A group of public hospitals buys by open tender for its orthopaedic theatres. In knee replacement, surgeons saw bone to a plan, and a hand-held saw wanders off the planned plane. The hospitals need a seven-axis collaborative arm that carries an oscillating bone saw and stands on its own mobile cart.

The surgeon guides the arm by hand, and the arm keeps the blade on its plane. One nurse rolls the cart to the table, where it must stay put during the cut. The arm is draped, so no cable may hang outside it. It is wiped with disinfectant and gets splashed. If mains power fails, the arm must hold its pose, and the blade must still be withdrawn. The hospitals' own technicians do the service and must be able to exchange the electronics without taking off the arm. Electrical safety follows IEC 60601-1.

| Need | Target or limit |
|---|---|
| Volume | 100 a year |
| Payload at the flange, saw included | 14 kg |
| Reach, shoulder centre to flange | at least 850 mm |
| Repeatability | ±0.2 mm |
| Hand push that moves the arm | at most 30 N |
| Tool flange | ISO 9409-1-50-7-M6 |
| Depth of cut, removing a slab up to 10 mm thick | at least 65 mm |
| Saw rate | at least 10,000 cycles/min |
| Saw cleaning | off without tools; steam at 134 °C |
| Cart footprint, wheels turned any way | at most 900 x 1,200 mm |
| Mass | at most 330 kg |
| Stability, level floor | no tipping at full reach and payload |
| Supply | 230 V, 800 W |

The designer's answer:

**What the arm has to hold**

The worst pose is the arm stretched out level. The payload alone puts 14 x 9.81 x 0.946 = 130 N m on the shoulder. I estimate 20 kg of arm beyond that joint, centred 450 mm out, which adds 88 N m. The shoulder therefore has to hold 218 N m continuously. A 30 N push at the flange is 28 N m there, and the arm must feel it.

**Seven axes that cross**

Roll and bend joints alternate, and their axes cross at shoulder, elbow and wrist. The spacings are 420 and 400 mm, plus 126 mm to the flange, so reach is 946 mm. The elbow can swing aside while the blade stays on its plane.

The alternative sets the joints side by side, which makes simpler links. An offset of one elbow diameter, 136 mm, would put 14 x 9.81 x 0.136 = 19 N m of payload twist on the roll joints, and the elbow's swing would no longer be a plain circle. I keep the axes crossing.

**Gears without backlash, sensors behind them**

A planetary gear with 3 arcminutes of play would let the flange move 0.00087 x 946 = 0.8 mm, four times the repeatability limit. Strain wave gears avoid this. The cup is held and the ring turns, so a 160 gear gives 161:1.

Motor current could indicate the hand's push, but gear friction would hide it. Each drive therefore has a steel torque sensor with four spokes between cup and housing. The 28 N m push is 9% of the shoulder's 320 N m peak.

One drive layout in three sizes covers seven axes:

| Axis | Gravity load, N m | Lasting / peak, N m | Brake at output, N m |
|---|---|---|---|
| A1 | none on a level floor | 240 / 320 | 402 |
| A2 | 218 | 240 / 320 | 402 |
| A3, A4 | about 98 | 120 / 176 | 225 |
| A5 | about 18 | 80 / 110 | 141 |
| A6 | about 18 | 31 / 40 | 64 |
| A7 | none if the load is centred | 31 / 40 | 64 |

At 75% gear efficiency, A2's motor must give 240 / (161 x 0.75) = 2.0 N m. At 85 degrees a second it turns at 2,280 rev/min. A 92 x 25 mm frameless motor at 9 A is specified for this. Both at once take 2.0 x 239 = 478 W, more than the arm's lasting supply of 48 x 9 = 432 W, so under full load A2 has to turn more slowly. The 100 x 116 x 8 mm crossed roller bearing takes A1's tilting moment as a couple of 218 / 0.108 = 2.0 kN; its maker's rating still has to confirm that.

**Hollow links in small numbers**

The six links are cored sand castings in A356 with 4.5 mm walls, heat-treated to T6 and then machined at the joints. Milling link 2 would start from a 20 kg billet (304 x 146 x 164 mm), and a cutter could not reach round its closed neck. Die casting would need a large tool for every link at only 100 of each a year. Webs under the covers of links 2, 4 and 5 close their necks into boxes. The four covers are printed PA12, 2.5 mm thick, on foam beads.

Drive housings and output flanges are turned from 7075. Motor shafts and torque sensors are 42CrMo4. Pilots and dowels keep each gear set in line.

**Wires through the joints**

Every drive has a centre tube with a bore of 15, 13 or 10 mm. From A1 to A6, ten fine-stranded PTFE wires run through it from board to board in a 4.3 mm bundle. At A1 the ±170 degree twist is spread over 136 mm between a grommet and a clamp. Lip seals close the gaps between links. Five tool lines end at a socket in the flange.

**A saw that lets the slab pass**

The motor lies across the tool axis, half in the handle. A crank with 0.6 mm throw drives a fork 17 mm from the blade's pivot, which swings the blade 0.6 / 17 = 2 degrees each way at 200 Hz. The roller is crowned because the fork tilts on it.

I estimate 143 N on the roller. A 30 mm lever would bring this down to 81 N, but the throw would grow to 1.06 mm. The 4 mm pin would then stand outside the crank's 6 mm bearing seat, and that bearing could no longer slide on over it.

The head's nose stands 12 mm off the blade from 18.5 mm beyond the pivot. The teeth are at 90.5 mm, which leaves 72 mm of cut.

The crank, fork, blade shaft and blade are hardened 420 stainless. O-rings and lip seals keep steam out. Two knobs release the saw, and a knurled nut releases the blade. Power crosses the coupling through contacts, so no cable has to be unplugged.

**A cart that does not tip**

As a cautious bound, I put the payload and the whole 32 kg arm at the flange. The four floor locks stand 150 mm to each side on feet of 30 mm radius. If they alone carried the cart, it would tip about a line 180 mm out. The load's moment is 46 x (946 - 180) = 35,200 kg mm, and the remaining 234 kg hold it with 234 x 180 = 42,100 kg mm. Three steel ballast plates supply about 100 kg of that; without them the bound fails.

Wider outriggers are the alternative. The castors already sweep 806 mm of the 900 mm allowed, and in this bound the locks would still set the tipping line.

A 120 mm square post with 8 mm walls carries the arm from the base plate. It is welded S235, as are base and ballast. The shell is rotomoulded PA6 and the deck thermoformed ABS, since both processes make large skins on cheap tools. A 12 mm aluminium plate under the deck takes the push handle's load into two steel rails.

**Bought parts and supply**

Gears, motors, brakes, encoders, bearings, castors, floor locks, controller, computer, transformer and battery are bought. The lasting load is 48 x 9 + 48 x 1.1 + 24 x 0.6 + 120 = 619 W, or 774 W from the mains at an assumed 80% conversion.

**Building and servicing it**

Each drive is finished on the bench. The arm is then built outward from the foot, and each harness is plugged before the next link closes it in. The cart's electronics are screwed to a tray that slides out through the rear hatch with the arm in place. While a button on the service panel is held, each brake opens only as its torque sensor feels a hand push the arm, on battery too.

**Check against the brief**

- Volume: met; only the castors' leg covers, 400 a year, need an injection mould.
- Payload: 14 kg not shown yet. A2 carries 218 of its lasting 240 N m, and 231 with the load's centre 90 mm beyond the flange face. Both include my estimate of the arm's weight, which has to be worked out piece by piece; above 240 N m, A2 needs a larger drive. Beyond about 90 mm A6 passes 31 N m.
- Reach: met, 946 mm.
- Repeatability, 30 N push and keeping the blade on its plane in the cut: to be tested.
- Flange: met, seven M6 threads and a 6 mm pin hole on a 50 mm circle.
- Cut: met, 72 mm deep with 12 mm for the slab.
- Saw rate: met by design, 12,000 cycles/min.
- Saw off without tools: met. Steam at 134 °C: to be tested, with the ABS marker spheres taken off first, as they would soften.
- Footprint: met, 806 x 1,068 mm.
- Mass: met, 280 kg estimated.
- Tipping: met by the static bound; pushes and sloping floors to be tested.
- Supply: open. The 774 W rest on the assumed 80%; at 77% they would be 804 W. The losses of transformer, battery and controller have to be worked out from their makers' data, and the arm's current lowered if the total passes 800 W. If the arm peaked at the 20 A that its controller can give, the mains would have to give (48 x 20 + 619 - 432) / 0.8 = 1,434 W for moments. The controller must therefore slow the arm so that it never draws more than its lasting 9 A, saw included; the model doesn't have this limit yet.
- No outside cable: met.
- Electronics exchanged with the arm on: met for the units in the cart and for the wrist's board behind link 6's cover; missed for the five drive boards and the seven gauge boards, which lie inside the joints. The drive boards must move behind covers that open with the arm in place; what such openings cost the castings in strength has to be worked out. The gauge boards are soldered to their sensors, so I ask the buyer: may the arm come off for these?
- Holding on power failure: met by the brakes' ratings. Withdrawal on battery: to be tested.
- Rolling by one nurse, staying put while sawing, splashes, disinfectant and IEC 60601-1: to be tested.

**Weak spots**

- At peak drive torque I estimate 76 MPa at a notch of link 2, and A2's brake, closing on a moving arm, makes that 76 x 402 / 320 = 95 MPa. As cast, with 80 MPa proof stress, the link would yield over a patient; T6 gives it about 165 MPa. The first castings need a load test with stops from full speed, where motor and gear friction can add to the brake.
- Roller and fork meet at an estimated 1,300 MPa under the 143 N alone, and cutting adds to it, so wear decides the saw's life. An endurance run under cutting load has to establish it before release.
- The blade's first resonance is estimated at 280 Hz, not far above the 200 Hz drive. It must be measured on a clamped blade; if the blade resonates in use, it must be stiffened or the drive slowed, but not below 167 Hz.
- The heat of the drive boards' power transistors must be measured on the first A2 drive, under full load and closed up in link 1.

The model that follows still has shut-in drive boards, and I hold back its release for them. Its material list also lacks the castings' T6 and the hardening of the saw's 420 parts, which must be added first.

design.py (build123d, millimetres) builds the pieces and their assembly, and ends with product, the parts list, where each made piece names the folder of its shop programs. Its other words: bodies: what moves as one, the first standing still; joins: how the copies of a body hold; joints: a tree, each at 0 in the pose drawn; stops: copies that meet at the end of a range; couples: gears, screws, belts and cables; followers: pushed along until they touch; order: each copy with the way it comes from, and how far; show: about six seconds of the product at work; pushed: stays until it is moved on; yearly: how many are made in a year; spec: the ratings, loads, sizes and flows of such a product; drives: what moves each axis; tools: tool points with their payload; harnesses: wires and cables with their ends, holds and runs, cut to length; tolerances: datums, sizes and fits that matter, by piece. Part 1 of 4:

FILE: design.py
"""Knee surgery robot: a seven-axis torque-sensing arm with an oscillating saw, on its cart."""
import math
from dataclasses import dataclass
from functools import cache

from build123d import *


# ---------------------------------------------------------------- axes
BASE_Z = 900  # mounting face above the floor
RISES = (360, 0, 420, 0, 400, 0, 0)  # from one axis crossing to the next
FLANGE_Z = 126
POSE = (-94, 19, 0, 66, -30, -9, 22.5)
RANGES = (170, 120, 170, 120, 170, 120, 175)
SPEEDS = (85, 85, 100, 75, 130, 135, 135)
PEAK_TORQUES = (320, 320, 176, 176, 110, 40, 40)
RATED_TORQUES = (240, 240, 120, 120, 80, 31, 31)
RATIOS = (160, 160, 160, 160, 100, 160, 160)
JOINT_GAP = 1

# ---------------------------------------------------------------- fits and standard parts
SLIP = 0.015  # off the radius of a pilot
CENTRED = 0.008  # off the radius of a pilot that centres a gear
TRUE_POSITION = 0.03  # of those pilots, and of the dowel that clocks them
SEAT_POSITIONS = {"L": 0.04, "M": 0.03, "S": 0.03}  # of the main bearing's seat, bored in one chucking with its pilot
SEAT = 0.05  # off the radius of a drive in its link
BOND = 0.025  # off the radius of a bonded seat
TIGHT = 0.015  # on the radius of a pressed seat
DRIVEN = 0.02  # on the radius of a ground seat that carries torque
SNUG = 0.007  # on the radius of a bearing's N7 seat and of a pin's p6 shank
SHAFT_FIT = 0.005  # on the radius of a bearing's k5 seat and of an m6 dowel
SPINDLE_FIT = 0.003  # on the radius of a k5 seat up to 6 across
LEAD = 0.4  # lead-in chamfer
EDGE_BREAK = 0.4  # on cut plates that are too large to tumble
SQUEEZE = 0.35  # of a rubber lip or plug
CORD, GLAND, GROOVE = 1.5, 1.15, 2.15  # O-rings: cord, its room across the radius, and the groove's width
PITCH = {2: 0.4, 2.5: 0.45, 3: 0.5, 4: 0.7, 5: 0.8, 6: 1, 8: 1.25, 10: 1.5, 12: 1.75, 16: 2}
CLEARANCE = {2: 2.4, 2.5: 2.9, 3: 3.4, 4: 4.5, 5: 5.5, 6: 6.6, 8: 9, 10: 11}
CAP_HEAD = {2: 3.8, 2.5: 4.5, 3: 5.5, 4: 7, 5: 8.5, 6: 10, 8: 13, 10: 16, 12: 18}
COUNTERBORE = {2.5: 5, 3: 6, 4: 7.5, 5: 9.5, 6: 11}
HEX_KEY = {2: 1.5, 2.5: 2, 3: 2.5, 4: 3, 5: 4, 6: 5, 8: 6, 10: 8, 12: 10}
BALL_BEARINGS = {624: (2, 6.5, 5), 686: (3, 6.5, 5), 6700: (5, 7.5, 4), 6701: (6, 9, 4), 6801: (6, 10.5, 5), 6802: (7.5, 12, 5),
                 6803: (8.5, 13, 5), 6804: (10, 16, 7), 6805: (12.5, 18.5, 7), 6806: (15, 21, 7)}  # inner radius, outer radius, width
BALL_PLAY = 0.03  # along a bearing's axis

# ---------------------------------------------------------------- drives
# In a drive, z runs from the front of the crossed roller bearing back to the board. Round sizes are radii.
RACE = 8  # section of the crossed roller bearings
CLAMP_RING = 4.5
NIP, SHIM_NIP = 0.2, 0.02  # how far the outer ring stands out of its seat, and the inner ring's shim out of its gap
FLANGE_FACE, WIDE_FACE, WIDE_DISC, TOOL_FACE = -7, -10, 5, -12
SPLINE_FRONT, HUB_END = 9.5, 10.5
MOTOR_FLANGE, GAUGE_ROOM, GAUGE_STEP, STACK_HEAD = 9.5, 7, 3.2, 4.7
FRONT_PILOT, REAR_PILOT = 3, 2.5  # of the torque sensor
GAUGE_ROOT = 3.2  # from the sensor's hub to the middle of a gauge
BRAKE_FLAT, BRAKE_FLOAT, ENCODER_RING = 0.8, 0.5, 4
WALL_BOSS, WALL_LAND = 3, 0.8  # round the motor's wall bearing, and behind its retaining ring
RETAINER, RETAINER_WALL, RETAINER_GROOVE, RETAINER_DEPTH, RETAINER_PLAY = 0.75, 1.8, 0.8, 0.5, 0.1
RETAINER_GAPS = (2, 6)  # on the shaft, in the bore
WAVE_ROOM, WAVE_WALL, WAVE_STRIP, WAVES, WAVE_PRELOAD = 2, 1.8, 0.4, 3, 0.2  # the spring in front of the floating nose bearing
STACK_DOWEL_ANGLE, OUTPUT_DOWEL_ANGLE, DOWEL_TIP, DOWEL_ROOT = 45, 22.5, 5, 7
BRAKE_FOOT, REAR_WALL, REAR_BOSS, LEG_WIDTH = 4, 3, 6, 14
STANDOFF, STANDOFF_CIRCLE = 10, 22
MOUNT_ANGLE, RING_ANGLE, SIDE_ANGLE = 22.5, 7.5, 37.5  # first hole of each circle of eight
RADIAL_Z = 33.5  # radial screws of A3 and A5
LEG_ANGLE, BRAKE_ANGLE, GAUGE_ANGLE, HEAD_ANGLE = 90, 30, 62, 42
FOIL, SHIELD, BOARD, GAUGE_BOARD = 0.2, 0.5, 1.6, 1
BOARD_RADIUS, BOARD_CUT, BOARD_SHIFT, BOARD_EYE = 45, 41, 18, 9
OUTLET_ANGLE = 125
DRIVE_PEGS, PEG_PITCH = ((39.5, 90), (34.7, OUTLET_ANGLE)), 7.7  # Micro-Fit 2x5
GAUGE_BOARD_RADII, GAUGE_BOARD_HALF = (23.5, 35.5), 19
FOIL_TAIL = 1  # with its stiffener, which keeps the solder joints off the steel
FOIL_PADS, FOIL_PITCH = 28.6, 2.1  # the row of six plated holes over the foil's tail
CLAMP_SCREWS, CLAMP_HEIGHT, BUNDLE = 11.5, 4, 4.3
HEAD_SCREWS, HEAD_HEIGHT = 5, 3  # encoder read heads


@dataclass(frozen=True)
class Drive:
    tag: str
    gear: int  # catalogue size of the strain wave gear
    pitch: float
    bore: float  # of the crossed roller bearing
    housing: float
    mount: tuple  # screws: thread, circle, length
    ring: tuple  # thread, circle, count
    spline: tuple  # thread, circle, count, length
    cup: tuple  # thread, circle, length
    output: tuple  # thread, circle, length
    wide: tuple  # thread, circle, length, radius of the wide flange
    bearings: tuple  # shaft nose, motor wall, centre tube
    spline_end: float
    cup_end: float
    plate: tuple  # cup clamp plate: radius, thickness
    seal: tuple  # shaft seal: radius, width
    sensor: tuple  # thickness, hub, rim, width of a spoke
    stator: tuple  # radius, bore, length
    brake: tuple  # radius, length, N m
    dowel: tuple  # diameter, length through the stack
    amps: float
    grams: tuple  # main bearing, circular spline, flexspline, wave generator, stator, rotor, brake

    nose = property(lambda s: BALL_BEARINGS[s.bearings[0]][0])
    shaft = property(lambda s: BALL_BEARINGS[s.bearings[1]][0])
    tube = property(lambda s: BALL_BEARINGS[s.bearings[2]][0])
    cam = property(lambda s: s.nose + 0.6 * (s.shaft - s.nose))
    rotor_seat = property(lambda s: s.shaft + 2)
    cup_boss = property(lambda s: s.plate[1] - 1)
    plate_front = property(lambda s: s.cup_end - s.cup_boss - s.plate[1])
    gear_end = property(lambda s: s.cup_end - 0.5)
    sensor_end = property(lambda s: s.cup_end + s.sensor[0])
    motor_front = property(lambda s: s.sensor_end - REAR_PILOT)
    seat = property(lambda s: s.motor_front + MOTOR_FLANGE)  # the face that bears on the link
    wall_bearing = property(lambda s: s.motor_front + GAUGE_STEP + 1)
    wall_seat = property(lambda s: BALL_BEARINGS[s.bearings[1]][1])
    shaft_groove = property(lambda s: s.wall_bearing - RETAINER_PLAY - RETAINER_GROOVE)
    wall_groove = property(lambda s: s.wall_bearing + BALL_BEARINGS[s.bearings[1]][2] + RETAINER_PLAY)
    wall_end = property(lambda s: max(s.wall_groove + RETAINER_GROOVE + WALL_LAND, s.stator_front))
    sleeve = property(lambda s: s.stator[0] + 5)
    recess = property(lambda s: s.sleeve + 6)
    stator_front = property(lambda s: s.seat + 2)
    stator_end = property(lambda s: s.stator_front + s.stator[2])
    sleeve_end = property(lambda s: s.stator_end - BRAKE_FOOT)
    brake_front = property(lambda s: s.stator_end + HEAD_HEIGHT + 1)
    brake_end = property(lambda s: s.brake_front + s.brake[1])
    back = property(lambda s: s.brake_end + REAR_WALL)
    tube_end = property(lambda s: s.brake_end + REAR_BOSS + 0.5 + ENCODER_RING)
    boss = property(lambda s: BALL_BEARINGS[s.bearings[2]][1] + 2)
    board = property(lambda s: s.back + STANDOFF)


LARGE = Drive("L", gear=32, pitch=40.6, bore=50, housing=66, mount=(4, 62, 70), ring=(3, 61.5, 8), spline=(4, 46.5, 12, 25),
              cup=(6, 25, 14), output=(6, 35, 16), wide=(5, 71.5, 14, 77), bearings=(6805, 6806, 6803), spline_end=24.5, cup_end=47,
              plate=(30.5, 4), seal=(18.5, 4), sensor=(7, 32, 48, 10), stator=(46, 29, 25), brake=(30, 16, 2.5), dowel=(4, 28), amps=9,
              grams=(160, 330, 110, 260, 590, 130, 260))
MEDIUM = Drive("M", gear=25, pitch=31.8, bore=40, housing=55, mount=(4, 51.5, 60), ring=(3, 51, 8), spline=(3, 37, 12, 20),
               cup=(5, 21, 12), output=(5, 28, 12), wide=(4, 59.5, 12, 63.5), bearings=(6804, 6805, 6802), spline_end=20.5, cup_end=40,
               plate=(25.5, 4), seal=(16, 4), sensor=(6, 27, 40, 8), stator=(36, 23, 23), brake=(26, 14, 1.4), dowel=(4, 28), amps=5.6,
               grams=(110, 190, 60, 120, 330, 75, 180))
SMALL = Drive("S", gear=17, pitch=21.6, bore=30, housing=44, mount=(3, 41, 45), ring=(2.5, 40.5, 8), spline=(3, 26.5, 8, 18),
              cup=(3, 14.5, 10), output=(4, 20, 14), wide=(), bearings=(6802, 6803, 6801), spline_end=17, cup_end=26,
              plate=(17.5, 3), seal=(11.5, 3), sensor=(5, 19, 29, 4), stator=(25, 16, 16), brake=(20, 11, 0.4), dowel=(3, 24), amps=1.9,
              grams=(90, 85, 22, 40, 105, 25, 80))
DRIVES = (LARGE, LARGE, MEDIUM, MEDIUM, MEDIUM, SMALL, SMALL)
# How far each drive's bearing lies from the origin of the link that houses it
A1_Z, A2_Y, A3_Z, A4_Y, A5_Z, A6_Y, A7_Z = 156, 42, 244, 30, 229, 69, FLANGE_Z + TOOL_FACE

# ---------------------------------------------------------------- links
# A link's origin is on its bend axis, which is Y; its roll axis is Z. Its skin is faired along guide rows that fan round
# from the roll face to the bend face: y and z inside the bend, y and z outside it, half width, and fullness (2: an ellipse).
SHOULDER, ELBOW, WRIST, WRIST_TOP, WRIST_SIDE = 82, 68, 51, 80, 62
LINK_ROWS = {
    1: ((-85, 206.5, 85, 206.5, 85), (-85, 180, 85, 182, 85), (-62, 151, 87, 148, 79), (-24, 127, 95, 108, 69), (2, 107, 106, 66, 65),
        (9, 92, 121, 14, 67), (7, 84, 106, -42, 74), (4, 82, 54, -79, 81), (0.5, SHOULDER, 0.5, -SHOULDER, SHOULDER)),
    2: ((-68, 222, 68, 222, 68), (-68, 192, 68, 194, 68), (-66, 156, 70, 160, 67), (-28, 122, 79, 122, 61), (4, 101, 98, 78, 60),
        (10, 90, 122, 16, 67), (7, 84, 106, -44, 76), (4, 82, 58, -82, 82), (0.5, SHOULDER, 0.5, -SHOULDER, SHOULDER)),
    3: ((-68, 197, 68, 197, 68), (-68, 178, 68, 180, 68), (-70, 148, 69, 152, 69), (-42, 125, 77, 126, 64), (-11, 105, 90, 96, 56),
        (6, 86, 106, 56, 54), (9, 75, 123, 8, 58), (6, 70, 108, -44, 64), (3, 68, 54, -67, 68), (0.5, ELBOW, 0.5, -ELBOW, ELBOW)),
    4: ((-68, 207, 68, 207, 68), (-68, 177, 68, 178, 68), (-67, 141, 71, 145, 68), (-28, 107, 84, 106, 61), (5, 87, 104, 58, 54),
        (9, 75, 121, 8, 58), (6, 70, 104, -42, 64), (3, 68, 54, -67, 68), (0.5, ELBOW, 0.5, -ELBOW, ELBOW)),
    5: ((-68, 192, 68, 192, 68), (-68, 174, 68, 176, 68), (-70, 138, 68, 150, 69), (-32, 119, 69, 130, 63), (24, 108, 75, 106, 50),
        (59, 86, 90, 74, 41, 2.4), (69, 61, 104, 30, 47, 3), (67, 52, 99, -25, 51, 2.7), (65, 51, 87, -53, 51, 2.1),
        (WRIST_SIDE + 0.5, WRIST, WRIST_SIDE + 0.5, -WRIST, WRIST)),
    6: ((-52, WRIST_TOP, 52, WRIST_TOP, 52), (-52, 72, 58, 46, 55), (-53, 65, 69, -8, 58, 2.2), (-54, 59, 66, -68, 59, 2.2),
        (-55, 55, 22, -95, 59, 2.2), (-57, 52, -16, -72, 56), (-59, 51, -42, -53, 52), (0.5 - WRIST_SIDE, WRIST, 0.5 - WRIST_SIDE, -WRIST, WRIST)),
}
LINK_WALL, COVER_WALL, BULKHEAD = 4.5, 2.5, 10
A7_ROOM = ((0, 39), (24.5, 39), (24.5, 42.5), (33, 42.5), (33, WRIST_TOP), (0, WRIST_TOP))  # round the A7 motor
SEAM_GAP, SEAM_SQUEEZE = 0.6, 0.25
# A cover's seam runs level at y up to z, and then in an arc to y, z. Its screws stand in pairs at x, z, and at x, y, z in the neck.
SEAMS = {2: (55, 60, 84, 138), 4: (41, 35, 84, 120), 5: (80, 18, 102, 42), 6: (0, 14, 46, 62)}
COVER_SCREWS = {2: ((45, -37),), 4: ((39, -33),), 5: ((25, -20), (30, 12)), 6: ((28, -60), (45, 8))}
NECK_SCREWS = {2: (22, 67, 105), 4: (22, 64, 94)}
NECK_WEBS = {2: (5, 32, 92), 4: (5, 32, 80), 5: (9, 16, 10)}  # close the necks under the covers: thickness, cable window's width and z
HUB_RIBS, HUB_RIB = {2: (20, 30, 88), 4: (20, 29, 74)}, 5  # from the output's screws to the web: height, x and z of their ends
HUB_PLATES = {5: 43}  # under a cap with no room for such a rib, the output's wall keeps its full thickness to this radius
COVER_SEAT, COVER_BOSS, COVER_LUG, NECK_LUG = 3.6, 5, 8, 13
WELL_ROUNDS = {4: 0.5}  # at the mouths of screw wells that would run out of a steep dome in a feather edge
OUTPUT_WALL, OUTPUT_DRIVE = {2: 7, 4: 5, 5: 8}, {2: 1, 4: 3, 5: 5}
BAND_WIDTH, BAND = 26, 0.8
BAND_EDGE = 0.2
BAND_JOIN, BAND_SPLIT, BAND_SCREWS = 120, 0.5, 4.5  # degrees
BAND_SEAT = ELBOW - 1
SEAL_RADII = {"L": 80, "M": 65.5, "S": 49}
ROLL_SEALS, BEND_SEALS = {2: MEDIUM, 4: MEDIUM, 6: SMALL}, {1: LARGE, 3: MEDIUM, 6: SMALL}  # the links' faces that have a seal's groove
SEAL_WIDTH, SEAL_DEPTH, SEAL_FOOT, SEAL_GRIP, SEAL_LIP = 2.5, 2.5, 2, 0.15, 0.6  # the foot is wider than its groove by the grip on each side

# ---------------------------------------------------------------- foot and flange
FOOT_ROWS = ((0, 119, 124), (130, 95, 109), (138, 90, 101), (143, 86, 88))  # z, over the bowed sides, over the corners
FOOT_CORNER, FOOT_WALL = 11, 6
FOOT_TOP, FOOT_BOSS, TRIM_RADIUS = RISES[0] - LINK_ROWS[1][0][1] - JOINT_GAP, 75, 86
FOOT_CIRCLE, SOCKET_Y, SOCKET_SHELF = 108, 88, 7
# Tool flange to ISO 9409-1-50-7-M6
ISO_CIRCLE, ISO_RECESS, ISO_SPIGOT, ISO_PIN, ISO_HEIGHT = 25, 15.75, 31.5, 6, 5
HEAD_RADII = (52, 48.5)
SKIRT_DIMPLE, SKIRT_DIMPLE_DEPTH, SKIRT_DIMPLE_Z, SKIRT_DIMPLE_CIRCLE = 8, 1.2, 1, 50
ACCESS_HOLE = 6.2

# ---------------------------------------------------------------- saw: z along A7 from the wrist, +y toward the blade
ADAPTER_RADII, ADAPTER_END, SPIGOT, SPIGOT_END, TOOL_BORE = (45, 36), 180, 18, 226, 8
ADAPTER_SEAT = FLANGE_Z + 42  # under the heads of its screws
CONTACT_Z, CONTACT_LENGTH, CONTACT_SCREW_Z = 229, 12, 221
CONTACT_COLLAR, CONTACT_SEAL_Z = (9.5, 1.5), 244  # of the ring contacts
KEY_CIRCLE, KEY_ANGLE, KEY_ROOT = 27, 180, 7  # the pin that clocks the saw on the adapter
KEY_HOLE = 5.98  # reamed under size: only its fit holds that pin while the saw is off
SLEEVE_RADIUS, SLEEVE_FLOOR, BODY_START, BODY_END, BODY_SCREWS = 34, 232, 240, 425, 14
BODY_WALL, BODY_PINS, TRACKER_PINS = 15, 21, 18
KNOB_Z, KNOB_ANGLES, KNOB_FLAT, KNOB_RADIUS, KNOB_HEIGHT, KNOB_THREAD = 214, (-10, 60), 32, 15, 14, 13
BODY_ROWS = ((-24, BODY_END, 24, BODY_END, 24), (-29, 380, 33, 380, 29), (-34, 335, 51, 335, 33), (-35, 295, 51, 295, 34),
             (-33, 262, 34, 262, 31), (-25, BODY_START, 25, BODY_START, 25))
SAW_Z, SAW_BORE, BODY_TOP, BODY_BELLY = 313, 13, -28, 40
HANDLE_RADIUS, HANDLE_END, CAP_RADIUS, CAP_HEIGHT = 17, -146, 18.5, 6
HANDLE_THREAD, CAP_THREAD, TRIGGER_THREAD, THREAD_LENGTH = 30, 27, 16, 10  # all of pitch 1
THREAD_RELIEF, SEAL_LAND = 0.7, 3  # an O-ring lies in each thread's relief
NECK_RADIUS, NECK_TOP, NECK_END, NECK_TIP, NECK_SPIGOT = 11, 26, 88, 96, 10
NECK_FLANGE, NECK_CIRCLE, NECK_SEAL = (21, 5), 17, 32
SAW_MOTOR = (11, 110)
MOTOR_SHAFT, MOTOR_FLAT, CRANK_SCREW_Z = 2, 1.5, 38
CRANK_END, CRANK_THROW, FORK_LEVER = 96, 0.6, 17  # the blade swings 2 degrees each way
CRANK_PIN, ROLLER, ROLLER_WIDTH = BALL_BEARINGS[624]  # the crowned bearing that drives the fork
ROLLER_CROWN = 30
SAW_SEAT = BALL_BEARINGS[686][1] + SLIP  # bonded, as are the seats in head and lid
RADIAL_PLAY = {686: "MC6", 6701: "C5"}  # the pressed head closes these bearings' seats in neck and lid
BLADE_Y, SAW_HEAD, SAW_HEAD_TIP, SAW_HEAD_HALF, SAW_LID = 116, 19, 140, 14.5, 15.5
NOSE_STEP, NOSE_RELIEF, NECK_BORE = 18.5, 8, 16  # the nose stands 12 off the blade, so that the slab of bone passes
ROLLER_Z = BLADE_Y - FORK_LEVER - ROLLER_WIDTH / 2
FORK_ROOM, FORK_TOP, FORK_HUB, FORK_SEAT, FORK_FLAT, FORK_TIP, FORK_PLAY = 6.5, 4.5, 8.5, 5.5, 5.2, 19.2, 0.02
FORK_ARM, FORK_STEP, FORK_BLEND, FORK_SLOT, FORK_ENTRY = 5, 9, 1, 12.7, 6.6
LID_STEP = 1.5  # round the lid's inner edge, where the roller passes
HEAD_SEAL, LID_SEAL, LIP_SEAL = (5, 8.5), (6, 9), 3
HUB_RADIUS, HUB_BACK, BLADE_SEAT, SHAFT_END, LUG_CIRCLE, LUG, LUG_HEIGHT = 10, -15, -18.5, 15, 7.3, 2, 1.8
LUG_LEAD, LUG_ROOT = 0.2, 0.5  # a round groove below the blade's seat blends each lug into the hub
DRAWBAR, CLAMP_CAP, CLAMP_SPRING = 4, 2.5, (1.1, 7.2, 21, 28)  # the spring's wire, diameter, fitted and free length
CLAMP_NUT = (8, 7)
BLADE_LENGTH, BLADE_WIDTH, BLADE, BLADE_TEETH, TOOTH, TOOTH_BEVEL = 100, 19, 2, 9, 2, 45
BLADE_RELIEF, RELIEF_SPAN = 0.1, (12, 89)  # ground thinner than the teeth, past their roots, so that it runs free in the cut
BLADE_WINDOWS = ((44, 22, 6), (71, 26, 12))  # middle, length, width
TRACKER_THICKNESS, TRACKER_HUB, TRACKER_TIP, MARKER = 12, 38, 10, 5.75
TRACKER_MIDDLE, TRACKER_BOW = (-4, -12), ((-21, -25), (-18, -80))
TRACKER_TIPS = ((-6, -126), (29, -38), (12, 49), (-30, 20))  # their six spacings are over 50 and differ by more than 5

# ---------------------------------------------------------------- cart
SHELL_ROWS = ((245, 234, -212, 492, 100), (268, 256, -236, 514, 116), (320, 262, -250, 520, 120), (420, 262, -246, 520, 120),
              (560, 262, -229, 520, 112), (700, 262, -212, 520, 100), (785, 262, -201, 520, 88),
              (820, 259, -191, 517, 79), (834, 249, -177, 505, 69))  # z, half width, front, rear, corner radius
SHELL_WALL, SHELL_EYE, INSERT_HOLE = 5, 140, 5
HATCH_Y, HATCH_TOP, HATCH_LAP = 456, 775, (20, 15)  # the equipment tray slides out through the shell's back
REAR_COVER, REAR_COVER_Z, REAR_GAP, FOAM_SQUEEZE = 4.3, 250, 1.5, 0.7  # the cover is formed from a sheet of 6
INTAKE_Z, INTAKE_SLOT, INTAKE_PITCH, INTAKE_ROWS = 372, (115, 6), 11, 7
DECK_HALF, DECK_FRONT, DECK_KNEE, DECK_REAR, DECK_REAR_HALF, DECK_CORNER = 238, -166, 470, 700, 205, 58
DECK_TOP, DECK_SKIRT, DECK_WALL, DECK_EDGE, DECK_GAP = 842, 792, 4, 9, 1.5
PEDESTAL_TOP, PEDESTAL_RADII = 888, (148, 144)
GRIP_Y, GRIP_SIZE, GRIP_CORNER = 612, (340, 96), 36
BLUE_RING = (125.3, 137, 129, 18)  # bore, foot, top, height
BUTTON_AT, BUTTON_RADIUS, BUTTON_HOLE = (-188, -56), 30, 11.2
STOP_AT = (145, 185)  # on the deck beside the foot
LIGHT_Z, LIGHT_Y, LIGHT_LEAN, LIGHT_RADIUS, LIGHT_WIDTH = 560, -229, 7, 138, 9
BASE_LEVEL, PLATE, BALLAST_LAYERS = 165, 20, 3
BASE_SIZE, BASE_Y, BASE_CORNER = (430, 690), 165, 90
LEG_LENGTH, LEG_HALF, LEG_COVER, LEG_COVER_Z, LEG_SCREW = 245, 32, 46, (148, 210), -70
WHEEL_RADIUS, WHEEL_TRAIL, SWIVEL_Z = 62.5, 38, 157
POST, POST_WALL, ARM_PLATE, ARM_PLATE_RADIUS = 120, 8, 25, 136
WELD_ROOM = 9  # round the post, for its fillet of 6 on the base plate
TRAY_SIZE, TRAY_Y, TRAY = (400, 370), 265, 6
TRAY_BOLTS = ((185, 290), (-185, 290), (-65, 440), (65, 440))
RAIL, RAIL_END = (40, 40, 3), 505
BATTEN, BATTEN_SPAN, DECK_SCREWS = 12, (150, 370), (190, 340)
GRIP_PLATE_START, GRIP_SCREWS, SOFFIT = 380, (400, 480), 3
PLUG_WINDOW = (80, 50, 18)  # room for the fingers round the arm's plug
FLOOR_LOCKS, LOCK_FLANGE, LOCK_STROKE = ((-150, -90), (150, -90), (-150, 330), (150, 330)), (90, 70, 6), 20
PANEL_SIZE, PANEL_Z, PANEL = (270, 300), 570, 2
UNITS = {"Controller": (0, 178, 445, 190, 500), "Isolation transformer": (-112, 360, 120, 140, 130),
         "Battery backup": (10, 360, 100, 140, 300), "Computer": (120, 360, 90, 140, 240)}  # x, y, width, depth, height
UNIT_LUG = (40, 14, 3)
TRAY_Z = SHELL_ROWS[0][0] + SHELL_WALL
UP = (Align.CENTER, Align.CENTER, Align.MIN)
ALONG_Y = Plane(origin=(0, 0, 0), x_dir=(-1, 0, 0), z_dir=(0, 1, 0)).location
ALONG_X = Plane.YZ.location
FLIP = Rot(180, 0, 0)


# ================================================================ features
def polar(radius, angle, z=0):
    return Vector(radius * math.cos(math.radians(angle)), radius * math.sin(math.radians(angle)), z)


def bolt_circle(radius, count, start=0, z=0, facing=1):
    """Places on a circle; their +z points out of the work, the way a screw's head does."""
    return [Pos(polar(radius, start + 360 * k / count, z)) * (FLIP if facing < 0 else Rot()) for k in range(count)]


def radial(radius, angles, z):
    return [Rot(0, 0, angle) * Pos(radius, 0, z) * Rot(0, 90, 0) for angle in angles]


def within(frame, places, sunk=0):
    return [frame * place * Pos(0, 0, -sunk) for place in places]


def half_section(corners):
    """A sketch through corners (radius, z); a third number chamfers that corner."""
    points = []
    for before, corner, after in zip([corners[-1], *corners], corners, [*corners[1:], corners[0]]):
        here = Vector(corner[:2])
        points += [here + (Vector(other[:2]) - here).normalized() * corner[2] for other in (before, after)] if corner[2:] else [here]
    return Plane.XZ * Face(Wire.make_polygon(points))


def turned(*corners, at=(Pos(),), mode=Mode.ADD):
    """Revolves a half section about Z, once at each place."""
    body = revolve(half_section(corners), Axis.Z, mode=Mode.PRIVATE)
    with Locations(*at):
        add(body, mode=mode)


def ring(inner, outer, z0, z1, **words):
    turned((inner, z0), (outer, z0), (outer, z1), (inner, z1), **words)


def drilled(places, diameter, depth):
    ring(0, diameter / 2, -depth, 0, at=places, mode=Mode.SUBTRACT)


def counterbored(places, thread, depth, head_depth):
    head, shank = COUNTERBORE[thread] / 2, CLEARANCE[thread] / 2
    turned((0, 0), (head, 0), (head, -head_depth), (shank, -head_depth), (shank, -depth), (0, -depth), at=places, mode=Mode.SUBTRACT)


def countersunk(places, thread, depth, below=0):
    head, shank = 1.12 * thread + below, CLEARANCE[thread] / 2
    turned((0, 0), (head, 0), (shank, shank - head), (shank, -depth), (0, -depth), at=places, mode=Mode.SUBTRACT)


def tapped(places, thread, depth):
    """A blind thread, with its core hole two pitches deeper."""
    core, floor = (thread - PITCH[thread]) / 2, -depth - 2 * PITCH[thread]
    turned((0, 0), (thread / 2, 0), (thread / 2, -depth), (core, -depth), (core, floor), (0, floor - core * math.tan(math.radians(31))),
           at=places, mode=Mode.SUBTRACT)


def reamed(places, diameter, depth):
    """A blind hole for a dowel, a little deeper than this goes in."""
    radius, floor = diameter / 2, -depth - 1
    turned((0, 0), (radius, 0), (radius, floor), (0, floor - radius * math.tan(math.radians(31))), at=places, mode=Mode.SUBTRACT)


def section(y0, z0, y1, z1, half, fullness):
    """An oval across X, from the point y0, z0 to the point y1, z1."""
    middle, long, wide = Vector(0, y0 + y1, z0 + z1) / 2, Vector(0, y0 - y1, z0 - z1) / 2, Vector(half, 0, 0)
    turns = [(math.cos(k * math.pi / 8), math.sin(k * math.pi / 8)) for k in range(17)]
    points = [middle + (long * c + wide * s) / (abs(c) ** fullness + abs(s) ** fullness) ** (1 / fullness) for c, s in turns]
    ways = [way * math.pi / 8 for way in (wide, -long, -wide, long, wide)]
    return Wire([Edge.make_spline(points[4 * k:4 * k + 5], ways[k:k + 2], parameters=list(range(5)), scale=False) for k in range(4)])


def faired(rows, steps=3):
    """Close rows, each with its rates of change, on the cubic spline that the guide rows steer."""
    guide = [[2 * a - b for a, b in zip(*rows[:2])], *rows, [2 * b - a for a, b in zip(*rows[-2:])]]
    for k, t in [(k, i / steps) for k in range(len(rows) - 1) for i in range(steps)] + [(len(rows) - 2, 1)]:
        weights = ((1 - t) ** 3, 3 * t ** 3 - 6 * t * t + 4, -3 * t ** 3 + 3 * t * t + 3 * t + 1, t ** 3)
        rates = (-3 * (1 - t) ** 2, 9 * t * t - 12 * t, -9 * t * t + 6 * t + 3, 3 * t * t)
        yield [[sum(w * v for w, v in zip(blend, column)) / 6 for column in zip(*guide[k:k + 4])] for blend in (weights, rates)]


@cache
def skin(rows, wall=0):
    """The solid through the guide rows; with a wall, the room inside it."""
    sections = []
    for (y0, z0, y1, z1, half, fullness), (dy0, dz0, dy1, dz1, _, _) in faired([(*row, 2)[:6] for row in rows]):
        inner, outer = wall / math.hypot(dy0, dz0), wall / math.hypot(dy1, dz1)
        sections.append(section(y0 - dz0 * inner, z0 + dy0 * inner, y1 + dz1 * outer, z1 - dy1 * outer, half - wall, fullness))
    return Solid.make_loft(sections)


# ================================================================ drive pieces
def mount_holes(s, z, facing):
    return bolt_circle(s.mount[1], 8, MOUNT_ANGLE, z, facing)


def foot_holes(z):
    return bolt_circle(LARGE.mount[1], 8, SIDE_ANGLE, z)


def ring_holes(s, z):
    return bolt_circle(s.ring[1], s.ring[2], RING_ANGLE, z, -1)


def stack_holes(s, z):
    """In A3 and A5 these screws and the dowel carry the joint's torque."""
    return bolt_circle(s.ring[1], 8 if s is MEDIUM else 4, RING_ANGLE, z)


def stack_dowel(s, z, facing=1):
    """Clocks gear housing, sensor and motor housing to each other and to their link."""
    return bolt_circle(s.ring[1], 1, STACK_DOWEL_ANGLE, z, facing)


def output_dowel(s, wide, facing=1):
    """Clocks the next link to the output: the axis's zero is set from it."""
    return bolt_circle(s.wide[1], 1, 0, WIDE_FACE, facing) if wide else bolt_circle(s.output[1], 1, OUTPUT_DOWEL_ANGLE, FLANGE_FACE, facing)


def spline_holes(s, z):
    return bolt_circle(s.spline[1], s.spline[2], 180 / s.spline[2], z, -1)


def cup_holes(s, z):
    return bolt_circle(s.cup[1], 8, GAUGE_ANGLE + 22.5, z, -1)


def sleeve_holes(s, z):
    return bolt_circle(s.sleeve - 2.5, 3, 0, z)


def neck_holes(radius):
    return radial(radius, [SIDE_ANGLE + 45 * k for k in range(8)], RADIAL_Z)


def access_holes():
    """Ways through the flange head to the screws of the A7 drive."""
    return bolt_circle(SMALL.mount[1], 8, 0, TOOL_FACE + ISO_HEIGHT, -1)


def motor_head_holes(s, z):
    return [Rot(0, 0, HEAD_ANGLE) * Pos(s.sleeve - 3, y, z) for y in (-HEAD_SCREWS, HEAD_SCREWS)]


def output_head_holes(s, z):
    return [Pos(s.boss + 5, y, z) for y in (-HEAD_SCREWS / 2, HEAD_SCREWS / 2)]


def stack_through_holes(s, z, depth):
    drilled(mount_holes(s, z, 1) + (foot_holes(z) if s is LARGE else []), CLEARANCE[s.mount[0]], depth)


def hub_corners(s, face):
    """The part of an output flange inside the main bearing, from its shoulder round to the centre tube's seat."""
    _, outer, width = BALL_BEARINGS[s.bearings[0]]
    floor = HUB_END - width - WAVE_ROOM
    return [(s.bore + 3 - SLIP, 0), (s.bore, 0), (s.bore, HUB_END, LEAD), (outer + SLIP, HUB_END, LEAD), (outer + SLIP, floor),
            (s.tube + BOND, floor, LEAD), (s.tube + BOND, face)]


def make_output_flange(s):
    with BuildPart() as flange:
        turned((s.bore + 3 - SLIP, FLANGE_FACE, LEAD), *hub_corners(s, FLANGE_FACE))
        counterbored(spline_holes(s, FLANGE_FACE), s.spline[0], HUB_END - FLANGE_FACE, 4.5)
        tapped(bolt_circle(s.output[1], 8, 0, FLANGE_FACE, -1), s.output[0], 1.8 * s.output[0])
        tapped(bolt_circle(CLAMP_SCREWS, 2, 0, FLANGE_FACE, -1), 2.5, 5)
        reamed(output_dowel(s, False, -1), s.dowel[0], DOWEL_ROOT)
    return flange.part


def make_wide_flange(s):
    """Output flange of a roll axis: its link is screwed on from behind, outside the gear housing."""
    thread, circle, _, radius = s.wide
    back = WIDE_FACE + WIDE_DISC
    with BuildPart() as flange:
        turned((radius - SEAT, WIDE_FACE, LEAD), (radius - SEAT, back, LEAD), (s.bore + 3 - SLIP, back), *hub_corners(s, WIDE_FACE))
        counterbored(spline_holes(s, WIDE_FACE), s.spline[0], HUB_END - WIDE_FACE, FLANGE_FACE + 4.5 - WIDE_FACE)
        drilled(bolt_circle(circle, 12, 15, WIDE_FACE, -1), CLEARANCE[thread], WIDE_DISC)
        tapped(bolt_circle(CLAMP_SCREWS, 2, 0, WIDE_FACE, -1), 2.5, 5)
        drilled(output_dowel(s, True, -1), s.dowel[0] + 2 * SLIP, WIDE_DISC)
    return flange.part


def skirt_dimples():
    return radial(SKIRT_DIMPLE_CIRCLE, [MOUNT_ANGLE + 45 * k for k in range(8)], SKIRT_DIMPLE_Z)


def make_flange_head():
    """Output flange of A7, with the ISO 9409-1 face and a skirt round the gear housing."""
    front, rim, ceiling = TOOL_FACE + ISO_HEIGHT, A7_Z - WRIST_TOP - JOINT_GAP, -CLAMP_RING - 0.5
    pin, *threads = bolt_circle(ISO_CIRCLE, 8, 0, TOOL_FACE, -1)
    with BuildPart() as head:
        turned((ISO_RECESS, front), (ISO_RECESS, TOOL_FACE, LEAD), (ISO_SPIGOT - SLIP, TOOL_FACE, LEAD), (ISO_SPIGOT - SLIP, front),
               (HEAD_RADII[1], front, 2.5), (HEAD_RADII[0] - 0.8, rim - 13), (HEAD_RADII[0], rim - 12), (HEAD_RADII[0], rim, LEAD),
               (SMALL.housing + 1.5, rim, LEAD), (SMALL.housing + 1.5, ceiling), (SMALL.bore + 3 - SLIP, ceiling), *hub_corners(SMALL, front))
        counterbored(spline_holes(SMALL, TOOL_FACE), SMALL.spline[0], HUB_END - TOOL_FACE, FLANGE_FACE + 4.5 - TOOL_FACE)
        tapped(threads, 6, 10)
        drilled([pin], ISO_PIN, HUB_END - TOOL_FACE)
        drilled(access_holes(), ACCESS_HOLE, ceiling - front)
        turned((0, 1), (SKIRT_DIMPLE / 2, 1), (SKIRT_DIMPLE / 2, -SKIRT_DIMPLE_DEPTH), (0, -SKIRT_DIMPLE_DEPTH - 0.3 * SKIRT_DIMPLE), at=skirt_dimples(), mode=Mode.SUBTRACT)
    return head.part


def make_outer_clamp_ring(s):
    slot = COUNTERBORE[s.mount[0]] + 0.5
    with BuildPart() as clamp:
        turned((s.bore + 5, 0), (s.housing - 0.1, 0), (s.housing - 0.1, -CLAMP_RING, LEAD), (s.bore + 5, -CLAMP_RING, LEAD))
        counterbored(ring_holes(s, -CLAMP_RING), s.ring[0], CLAMP_RING, 3)
        with BuildSketch():
            with PolarLocations(s.mount[1] + 4, 8, MOUNT_ANGLE):
                SlotCenterToCenter(8, slot)
        extrude(amount=-CLAMP_RING, mode=Mode.SUBTRACT)
    return clamp.part


def make_inner_clamp_ring(s):
    """A shim, ground to each drive's measured gap and the nip."""
    with BuildPart() as clamp:
        ring(s.bore + 0.2, s.bore + 3.2, RACE, SPLINE_FRONT + SHIM_NIP)
    return clamp.part


def make_gear_housing(s):
    outer = s.housing - SEAT
    with BuildPart() as housing:
        turned((s.bore + RACE, NIP, LEAD), (outer, NIP, LEAD), (outer, s.gear_end, LEAD), (s.bore + 5, s.gear_end, LEAD),
               (s.bore + 5, RACE), (s.bore + RACE, RACE))
        drilled(mount_holes(s, 0, -1), CLEARANCE[s.mount[0]], s.gear_end)
        tapped(ring_holes(s, NIP), s.ring[0], 7.3)
        reamed(stack_dowel(s, s.gear_end), s.dowel[0], s.dowel[1] - DOWEL_TIP - s.seat + s.gear_end)
        tapped(stack_holes(s, s.gear_end), s.ring[0], 9)
        if s is LARGE:
            tapped(foot_holes(s.gear_end), 4, 8.5)
    return housing.part


def make_neck_gear_housing(s):
    with BuildPart() as housing:
        add(make_gear_housing(s))
        drilled(neck_holes(s.housing), 5, 11)
    return housing.part


def sensor_windows(s):
    _, hub, rim, spoke = s.sensor
    with BuildSketch() as windows:
        Circle(rim)
        Circle(hub, mode=Mode.SUBTRACT)
        for angle in (GAUGE_ANGLE, GAUGE_ANGLE + 90):
            Rectangle(3 * rim, spoke, rotation=angle, mode=Mode.SUBTRACT)
        fillet(windows.vertices(), 3)
    return windows.sketch


def make_torque_sensor(s):
    """Four spokes join the hub, which holds the flexspline, to the rim."""
    front, rear, lip = s.bore + 5 - CENTRED, s.recess - CENTRED, s.gear_end - FRONT_PILOT
    with BuildPart() as sensor:
        turned((s.shaft + 2.5, s.cup_end, LEAD), (s.bore + 3.5, s.cup_end), (s.bore + 3.5, lip), (front, lip, 0.3), (front, s.gear_end), (s.housing - 0.1, s.gear_end),
               (s.housing - 0.1, s.motor_front), (rear, s.motor_front), (rear, s.sensor_end, 0.3), (s.shaft + 2.5, s.sensor_end, LEAD))
        drilled(stack_dowel(s, s.sensor_end), s.dowel[0] + 2 * SLIP, s.sensor_end - s.gear_end)
        extrude(Pos(0, 0, s.cup_end) * sensor_windows(s), s.sensor[0], mode=Mode.SUBTRACT)
        drilled(cup_holes(s, s.cup_end), s.cup[0], s.sensor[0])
        drilled(stack_holes(s, s.sensor_end), CLEARANCE[s.ring[0]], s.sensor_end - s.gear_end)
        stack_through_holes(s, s.sensor_end, s.sensor_end - s.gear_end)
    return sensor.part


def make_grease_shield(s):
    with BuildPart() as shield:
        ring(s.plate[0] + 0.3, s.sensor[2] + 3, s.cup_end - SHIELD, s.cup_end)
    return shield.part


def make_cup_clamp_plate(s):
    radius, thickness = s.plate
    back, pilot = s.plate_front + thickness, s.shaft + 2.5 - CENTRED
    with BuildPart() as plate:
        turned((s.seal[0], s.plate_front, LEAD), (radius, s.plate_front, LEAD), (radius, back, LEAD), (pilot, back),
               (pilot, s.cup_end + 3, LEAD), (s.shaft + 0.5, s.cup_end + 3), (s.shaft + 0.5, back - 1), (s.seal[0], back - 1))
        drilled(cup_holes(s, s.plate_front), CLEARANCE[s.cup[0]], thickness)
    return plate.part


def gauge_plug_slot(s):
    with BuildSketch() as slot:
        with PolarLocations(s.sleeve + 3, 1, GAUGE_ANGLE):
            SlotOverall(12, 5.4, rotation=90)
    return slot.sketch


def make_motor_housing(s):
    bore, lip, boss, step = s.wall_seat + SLIP, s.wall_seat - 1.2, s.wall_seat + WALL_BOSS, s.motor_front + GAUGE_STEP
    with BuildPart() as housing:
        turned((boss, step), (s.recess, step), (s.recess, s.motor_front, 0.3), (s.housing - SEAT, s.motor_front, LEAD),
               (s.housing - SEAT, s.seat, LEAD), (s.sleeve, s.seat), (s.sleeve, s.sleeve_end, LEAD), (s.stator[0], s.sleeve_end, LEAD),
               (s.stator[0], s.stator_front), (boss, s.stator_front))
        turned((lip, step), (boss, step), (boss, s.wall_end), (bore, s.wall_end, 0.3), (bore, s.wall_bearing), (lip, s.wall_bearing))
        ring(lip, s.wall_seat + RETAINER_DEPTH, s.wall_groove, s.wall_groove + RETAINER_GROOVE, mode=Mode.SUBTRACT)
        ring(boss, s.recess - 0.2, step, s.motor_front + GAUGE_ROOM, mode=Mode.SUBTRACT)
        extrude(Pos(0, 0, s.motor_front) * gauge_plug_slot(s), MOTOR_FLANGE, mode=Mode.SUBTRACT)
        counterbored(stack_holes(s, s.seat), s.ring[0], MOTOR_FLANGE, STACK_HEAD)
        drilled(stack_dowel(s, s.seat), s.dowel[0] + 2 * SLIP, MOTOR_FLANGE)
        stack_through_holes(s, s.seat, MOTOR_FLANGE)
        tapped(sleeve_holes(s, s.sleeve_end), 2.5, 5)
    return housing.part


def brake_flats(s, play=0):
    """The brake's disc slides on two flats of the motor shaft."""
    with BuildSketch() as flats:
        with PolarLocations(s.shaft - BRAKE_FLAT - play, 2):
            Rectangle(BRAKE_FLAT + 0.5, s.shaft, align=(Align.MIN, Align.CENTER))
    return flats.sketch


def make_motor_shaft(s):
    _, _, width = BALL_BEARINGS[s.bearings[1]]
    tip, shoulder, collar = HUB_END - BALL_BEARINGS[s.bearings[0]][2], s.wall_bearing + width, s.stator_front + 0.5
    bore, flats, end = s.tube + 0.5, s.brake_front - BRAKE_FLOAT, s.brake_front + 5
    with BuildPart() as shaft:
        turned((bore, tip), (s.nose + SHAFT_FIT, tip, 0.3), (s.nose + SHAFT_FIT, HUB_END), (s.cam + DRIVEN, HUB_END, 0.2), (s.cam + DRIVEN, s.spline_end),
               (s.shaft - SLIP, s.spline_end + 1), (s.shaft - SLIP, shoulder), (s.shaft + 1.3, shoulder), (s.shaft + 1.3, collar),
               (s.rotor_seat + 1.5, collar), (s.rotor_seat + 1.5, collar + 1.5), (s.rotor_seat - BOND, collar + 1.5),
               (s.rotor_seat - BOND, flats, LEAD), (s.shaft - SLIP, flats), (s.shaft - SLIP, end, LEAD), (bore, end))
        ring(s.shaft - RETAINER_DEPTH, s.shaft, s.shaft_groove, s.shaft_groove + RETAINER_GROOVE, mode=Mode.SUBTRACT)
        extrude(Pos(0, 0, flats) * brake_flats(s, SLIP), end - flats, mode=Mode.SUBTRACT)
    return shaft.part


def brake_spider(s):
    """What the three windows leave of the brake housing, seen from behind."""
    with BuildSketch() as spider:
        Circle(s.brake[0] + 1)
        with PolarLocations(0.001, 3, LEG_ANGLE):
            Rectangle(s.sleeve + 4, LEG_WIDTH, align=(Align.MIN, Align.CENTER))
        fillet(spider.vertices().filter_by(lambda v: Vector(v).length < s.sleeve), 4.5)
    return spider.sketch


def make_brake_housing(s):
    outer, inner, pilot = s.boss - 2 - SNUG, s.stator[0] - 1.5, s.stator[0] - SLIP
    with BuildPart() as housing:
        turned((inner, s.sleeve_end - 1.5), (pilot, s.sleeve_end - 1.5, LEAD), (pilot, s.sleeve_end), (s.sleeve, s.sleeve_end),
               (s.sleeve, s.stator_end), (inner + 3, s.stator_end), (inner + 3, s.back, 1), (s.boss, s.back),
               (s.boss, s.brake_end + REAR_BOSS), (outer, s.brake_end + REAR_BOSS, LEAD), (outer, s.brake_end + 1),
               (outer - 1.2, s.brake_end + 1), (outer - 1.2, s.brake_end), (inner, s.brake_end))
        with BuildSketch(Plane.XY.offset(s.stator_end)):
            Circle(s.sleeve + 2)
            add(brake_spider(s), mode=Mode.SUBTRACT)
        extrude(amount=s.back - s.stator_end, mode=Mode.SUBTRACT)
        drilled(sleeve_holes(s, s.stator_end), CLEARANCE[2.5], BRAKE_FOOT)
        drilled(motor_head_holes(s, s.stator_end), 2, BRAKE_FOOT)
        drilled(output_head_holes(s, s.back), 2, REAR_WALL)
        drilled(bolt_circle(STANDOFF_CIRCLE, 3, LEG_ANGLE, s.back), 2.5, REAR_WALL)
        countersunk(bolt_circle(s.brake[0] - 3.5, 3, BRAKE_ANGLE, s.back), 3, REAR_WALL)
    return housing.part


def make_centre_tube(s):
    """Carries the output's angle back to its encoder, and keeps the harness off the motor shaft."""
    with BuildPart() as tube:
        turned((s.tube - 1, FLANGE_FACE), (s.tube + SHAFT_FIT, FLANGE_FACE, 0.3), (s.tube + SHAFT_FIT, s.tube_end, 0.3), (s.tube - 1, s.tube_end))
    return tube.part


def make_harness_clamp():
    with BuildPart() as clamp:
        with BuildSketch():
            SlotCenterToCenter(2 * CLAMP_SCREWS, 6.5)
            Circle(6)
            Circle(BUNDLE / 2, mode=Mode.SUBTRACT)
            Rectangle(1.5, 7, align=(Align.CENTER, Align.MAX), mode=Mode.SUBTRACT)  # the wires go in one by one
        extrude(amount=CLAMP_HEIGHT)
        drilled(bolt_circle(CLAMP_SCREWS, 2, 0, CLAMP_HEIGHT), CLEARANCE[2.5], CLAMP_HEIGHT)
    return clamp.part


def make_drive_board(sockets=()):
    with BuildPart() as board:
        with BuildSketch():
            Circle(BOARD_RADIUS)
            with Locations((0, BOARD_SHIFT)):
                Circle(BOARD_CUT, mode=Mode.INTERSECT)
            Circle(BOARD_EYE, mode=Mode.SUBTRACT)
        extrude(amount=BOARD)
        drilled(bolt_circle(STANDOFF_CIRCLE, 3, LEG_ANGLE, BOARD), 2.7, BOARD)
        drilled([Rot(0, 0, angle) * Pos(radius, y, BOARD) for radius, angle in sockets for y in (-PEG_PITCH / 2, PEG_PITCH / 2)], 3, BOARD)
    return board.part


def make_gauge_board():
    inner, outer = GAUGE_BOARD_RADII
    with BuildPart() as board:
        with BuildSketch():
            Circle(outer)
            Circle(inner, mode=Mode.SUBTRACT)
            Rectangle(2 * GAUGE_BOARD_HALF, 2 * outer, align=(Align.CENTER, Align.MIN), mode=Mode.INTERSECT)
        extrude(amount=GAUGE_BOARD)
    return board.part


# ================================================================ bought parts of the drives
def make_ring(inner, outer, z0, z1):
    with BuildPart() as plain:
        ring(inner, outer, z0, z1)
    return plain.part


def make_ball_bearing(number, outside):
    inner, outer, width = BALL_BEARINGS[number]
    race, track = inner + 0.32 * (outer - inner), inner + 0.15 * (outer - inner)
    with BuildPart() as bearing:  # the row of balls is a band on the outer ring that runs in the inner ring's track
        if outside:
            ring(race + 0.2, outer, 0, width)
            ring(track + 0.2, race + 0.2, 0.25 * width, 0.75 * width)
        else:
            ring(inner, race, 0, width)
            ring(track, race, 0.25 * width - BALL_PLAY, 0.75 * width + BALL_PLAY, mode=Mode.SUBTRACT)
    return bearing.part


def make_retaining_ring(s, in_bore):
    """An open ring of flat wire, without lugs."""
    inner = s.wall_seat + RETAINER_DEPTH - RETAINER_WALL if in_bore else s.shaft - RETAINER_DEPTH
    with BuildPart() as retainer:
        ring(inner, inner + RETAINER_WALL, 0, RETAINER)
        Box(2 * inner, RETAINER_GAPS[in_bore], 2 * RETAINER, align=(Align.MIN, Align.CENTER, Align.CENTER), mode=Mode.SUBTRACT)
    return retainer.part


def make_wave_spring(s):
    radius, rise = BALL_BEARINGS[s.bearings[0]][1] - 0.2, WAVE_ROOM + WAVE_PRELOAD - WAVE_STRIP
    with BuildPart() as wave:
        for k in range(13):
            with BuildSketch(Plane.XZ.rotated((0, 0, 30 * k / WAVES))):
                with Locations((radius, rise * math.sin(math.radians(15 * k)) ** 2)):
                    Rectangle(WAVE_WALL, WAVE_STRIP, align=(Align.MAX, Align.MIN))
        loft()
    with BuildPart() as spring:
        with PolarLocations(0, WAVES):
            add(wave.part)
    return spring.part


def make_main_bearing(s, outside):
    """One ring of the crossed roller bearing; the rollers are drawn with the inner one."""
    middle, edge, gap = s.bore + RACE / 2, s.bore + RACE * outside, 0.05 if outside else -0.05
    with BuildPart() as race:
        turned((edge, 0, 0.3), (middle + gap, 0), (middle + gap, 2), (middle + gap + 2, 4), (middle + gap, 6), (middle + gap, RACE), (edge, RACE, 0.3))
    return race.part

def make_circular_spline(s):
    with BuildPart() as spline:
        turned((s.pitch + 0.1, HUB_END), (s.bore + CENTRED, HUB_END), (s.bore + CENTRED, SPLINE_FRONT), (s.bore + 3, SPLINE_FRONT),
               (s.bore + 3, s.spline_end, LEAD), (s.pitch + 0.1, s.spline_end, LEAD))
        drilled(spline_holes(s, HUB_END), s.spline[0], s.spline_end - HUB_END)
    return spline.part


def make_flexspline(s):
    floor = s.cup_end - s.cup_boss
    with BuildPart() as cup:
        turned((s.pitch - 0.9, HUB_END + 0.5), (s.pitch, HUB_END + 0.5), (s.pitch, s.spline_end), (s.pitch - 0.4, s.spline_end + 1),
               (s.pitch - 0.4, floor + 0.5), (s.plate[0], floor + 0.5), (s.plate[0], s.cup_end), (s.shaft + 2.5, s.cup_end),
               (s.shaft + 2.5, floor), (s.pitch - 0.9, floor))
        drilled(cup_holes(s, floor), CLEARANCE[s.cup[0]], s.cup_boss)
    return cup.part


def make_wave_generator(s):
    with BuildPart() as cam:
        ring(s.cam, s.pitch - 1, HUB_END + 1, s.spline_end)
        ring(s.cam + 4, 0.72 * s.pitch, HUB_END + 1, HUB_END + 3, mode=Mode.SUBTRACT)
    return cam.part


def make_stator(s):
    outer, bore, _ = s.stator
    with BuildPart() as stator:
        ring(bore, outer - BOND, s.stator_front, s.sleeve_end - 2)
        ring(bore, outer - 2, s.sleeve_end - 2, s.stator_end)  # potted end winding
    return stator.part


def make_rotor(s):
    return make_ring(s.rotor_seat, s.stator[1] - 0.5, s.stator_front + 2, s.stator_end - 3)


def make_motor_encoder_ring(s):
    return make_ring(s.rotor_seat, s.rotor_seat + 4.5, s.stator_end - 3, s.stator_end - 0.4)


def encoder_screw(s):
    return radial(s.tube + SHAFT_FIT + 6, [270], s.tube_end - ENCODER_RING / 2)


def make_output_encoder_ring(s):
    with BuildPart() as magnet:
        ring(s.tube + SLIP, s.boss, s.tube_end - ENCODER_RING, s.tube_end)
        drilled(within(Pos(), encoder_screw(s), -1), 2, 8)
    return magnet.part


def make_motor_encoder_head(s):
    with BuildPart() as head:
        with BuildSketch(Plane.XY.offset(s.stator_end).rotated((0, 0, HEAD_ANGLE))):
            Polygon((s.rotor_seat + 1, -4), (s.sleeve - 6, -7.5), (s.sleeve - 0.7, -7.5), (s.sleeve - 0.7, 7.5), (s.sleeve - 6, 7.5),
                    (s.rotor_seat + 1, 4), align=None)
        extrude(amount=HEAD_HEIGHT)
        ring(s.stator[1] - 0.5, s.stator[0] - 1.5, s.stator_end, s.stator_end + 0.8, mode=Mode.SUBTRACT)  # clear of the hot winding
        drilled(motor_head_holes(s, s.stator_end + HEAD_HEIGHT), CLEARANCE[2], HEAD_HEIGHT)
    return head.part


def make_output_encoder_head(s):
    with BuildPart() as head:
        with Locations((s.boss + 0.4, 0, s.back)):
            Box(s.brake[0] + 6 - s.boss, 9, HEAD_HEIGHT, align=(Align.MIN, Align.CENTER, Align.MIN))
            Box(2, 9, s.tube_end - s.back, align=(Align.MIN, Align.CENTER, Align.MIN))
        drilled(output_head_holes(s, s.back + HEAD_HEIGHT), CLEARANCE[2], HEAD_HEIGHT)
    return head.part


def make_brake_body(s):
    radius, front = s.brake[0], s.brake_front
    with BuildPart() as brake:
        turned((s.shaft + 4, front), (radius, front), (radius, s.brake_end), (s.tube + 1.5, s.brake_end), (s.tube + 1.5, front + 5.3),
               (radius - 3, front + 5.3), (radius - 3, front + 1.5), (s.shaft + 4, front + 1.5))
        drilled(bolt_circle(radius - 3.5, 3, BRAKE_ANGLE, s.brake_end), 3, 5.6)
    return brake.part


def make_brake_disc(s):
    with BuildPart() as disc:
        ring(s.shaft, s.shaft + 3, s.brake_front, s.brake_front + 5)
        extrude(Pos(0, 0, s.brake_front) * brake_flats(s), 5)
        ring(s.shaft + 3, s.brake[0] - 4, s.brake_front + 1.7, s.brake_front + 5)
    return disc.part


def make_gauge_foil(s):
    """Eight gauges on one foil, two on the flanks of each spoke at its root, wired as two bridges to six pads on its tail."""
    thickness, hub, rim, spoke = s.sensor
    middle, root, face = (hub + rim) / 2 - 0.3, hub + GAUGE_ROOT, Plane.XY.offset(s.sensor_end)
    with BuildPart() as foil:
        ring(hub - 2.5, hub - 0.5, s.sensor_end, s.sensor_end + FOIL)
        with BuildSketch(face):
            with PolarLocations(middle, 4, GAUGE_ANGLE):
                Rectangle(rim - hub + 2, 2.5)
            with PolarLocations(root, 4, GAUGE_ANGLE):
                Rectangle(2, spoke + 2 * FOIL)
        extrude(amount=FOIL)
        with BuildSketch(face):
            with PolarLocations(s.recess - 5.5, 1, GAUGE_ANGLE):
                Rectangle(7, 16)
        extrude(amount=FOIL_TAIL)
        with BuildSketch(face):
            with PolarLocations(root, 4, GAUGE_ANGLE):
                with GridLocations(1, spoke + FOIL, 1, 2):
                    Rectangle(2, FOIL)
        extrude(amount=1 - thickness)
    return foil.part


def make_standoff():
    with BuildPart() as standoff:
        with BuildSketch():
            RegularPolygon(2.25, 6, major_radius=False)
        extrude(amount=STANDOFF)
        ring(0, 1.25, -REAR_WALL, 0)
        drilled([Pos(0, 0, STANDOFF)], 2.5, 6)
    return standoff.part


def make_grommet():
    """Grips the harness in the board's eye, so that no twist reaches the plug."""
    with BuildPart() as grommet:
        turned((BUNDLE / 2, -1.2, LEAD), (BOARD_EYE + 1, -1.2, LEAD), (BOARD_EYE + 1, BOARD + 1.2, LEAD), (BUNDLE / 2, BOARD + 1.2, LEAD))
        ring(BOARD_EYE + 0.1, BOARD_EYE + 2, 0, BOARD, mode=Mode.SUBTRACT)
    return grommet.part


def make_dowel(diameter, length):
    radius = diameter / 2 + SHAFT_FIT
    with BuildPart() as dowel:
        turned((0, 0), (radius, 0, diameter / 10), (radius, length, diameter / 10), (0, length))
    return dowel.part


def make_shaft_seal(s):
    (outer, width), back, lip = s.seal, s.plate_front + s.plate[1] - 1, s.shaft - SQUEEZE
    with BuildPart() as seal:
        turned((outer, back - width), (outer, back), (s.shaft + 1, back), (lip, back - width + 0.5), (lip, back - width))
    return seal.part


def make_gap_seal(s):
    outer, inner, tip = SEAL_RADII[s.tag], SEAL_RADII[s.tag] - SEAL_WIDTH, SEAL_DEPTH + JOINT_GAP + SQUEEZE
    with BuildPart() as seal:
        turned((inner - SEAL_GRIP, 0, LEAD), (outer + SEAL_GRIP, 0, LEAD), (outer + SEAL_GRIP, SEAL_FOOT), (inner - SEAL_GRIP, SEAL_FOOT))
        turned((inner, SEAL_FOOT), (inner + 2 * SEAL_LIP, SEAL_FOOT), (outer, tip), (outer - SEAL_LIP, tip))
    return seal.part


def make_blanking_plug():
    shank = ACCESS_HOLE / 2 + SQUEEZE
    with BuildPart() as plug:
        turned((0, 0.4), (4, 0.4), (4, 0), (shank, 0), (shank, -2, LEAD), (0, -2))
    return plug.part


def hex_socket(z, across, depth):
    with BuildSketch(Plane.XY.offset(z)) as socket:
        RegularPolygon(across / 2, 6, major_radius=False)
    extrude(socket.sketch, -depth, mode=Mode.SUBTRACT)


def make_cap_screw(thread, length):
    with BuildPart() as screw:
        turned((0, -length), (thread / 2, -length), (thread / 2, 0), (CAP_HEAD[thread] / 2, 0), (CAP_HEAD[thread] / 2, thread), (0, thread))
        hex_socket(thread, HEX_KEY[thread], 0.55 * thread)
    return screw.part


def make_countersunk_screw(thread, length):
    with BuildPart() as screw:
        turned((0, -length), (thread / 2, -length), (thread / 2, -0.62 * thread), (1.12 * thread, 0), (0, 0))
        hex_socket(0, HEX_KEY[thread - 1], 0.44 * thread)
    return screw.part


def make_button_screw(thread, length):
    with BuildPart() as screw:
        turned((0, -length), (thread / 2, -length), (thread / 2, 0), (0.95 * thread, 0), (0.87 * thread, 0.22 * thread),
               (0.45 * thread, 0.55 * thread), (0, 0.55 * thread))
        hex_socket(0.55 * thread, 0.62 * thread, 0.33 * thread)
    return screw.part


def make_set_screw(thread, length):
    with BuildPart() as screw:
        turned((0, -length), (thread / 2, -length, 0.12 * thread), (thread / 2, 0), (0, 0))
        hex_socket(0, thread / 2, 0.39 * length)
    return screw.part


def make_lock_nut(thread):
    with BuildPart() as nut:
        with BuildSketch():
            RegularPolygon(CAP_HEAD[thread] / 2, 6, major_radius=False)
            Circle(thread / 2, mode=Mode.SUBTRACT)
        extrude(amount=0.8 * thread)
        ring(thread / 2, 0.8 * thread, 0, thread + 1)
    return nut.part


# ================================================================ links and covers
# Where each drive lies in the link that houses it
DRIVE_FRAMES = (Pos(0, 0, A1_Z) * Rot(0, 180, 0), Pos(0, -A2_Y, 0) * ALONG_Y, Pos(0, 0, A3_Z) * Rot(0, 180, 0), Pos(0, -A4_Y, 0) * ALONG_Y,
                Pos(0, 0, A5_Z) * Rot(0, 180, 0), Pos(0, -A6_Y, 0) * ALONG_Y * Rot(0, 0, 180), Pos(0, 0, A7_Z) * Rot(0, 180, 0))


def output_frame(n, link):
    """Where the output of drive An lies in the link that is screwed to it."""
    return LINKS[link].inverse() * OUTPUTS[n - 1]


def roll_face(link):
    return Pos(0, 0, LINK_ROWS[link][0][1])


def bend_face(link):
    return Pos(0, LINK_ROWS[link][-1][0], 0) * Rot(90, 0, 0)


def roll_steps(link):
    """The bore in a link's roll face: radius and depth of each step"""
    top = LINK_ROWS[link][0][1]
    if link == 6:
        seat = top - A7_Z + SMALL.seat
        return (SMALL.housing, seat), (SMALL.recess + 0.5, seat + BULKHEAD + 2)
    if link in (2, 4):
        seat = top - (A3_Z if link == 2 else A5_Z) + MEDIUM.seat
        return (MEDIUM.housing, seat), (MEDIUM.housing - 3, seat + 4)
    s, below = (LARGE, A1_Z) if link == 1 else (MEDIUM, A3_Z if link == 3 else A5_Z)
    seat = top - RISES[link - 1] + below - WIDE_FACE
    return (s.wide[3], seat), (s.wide[1] - 6, seat + 3 * s.wide[0])
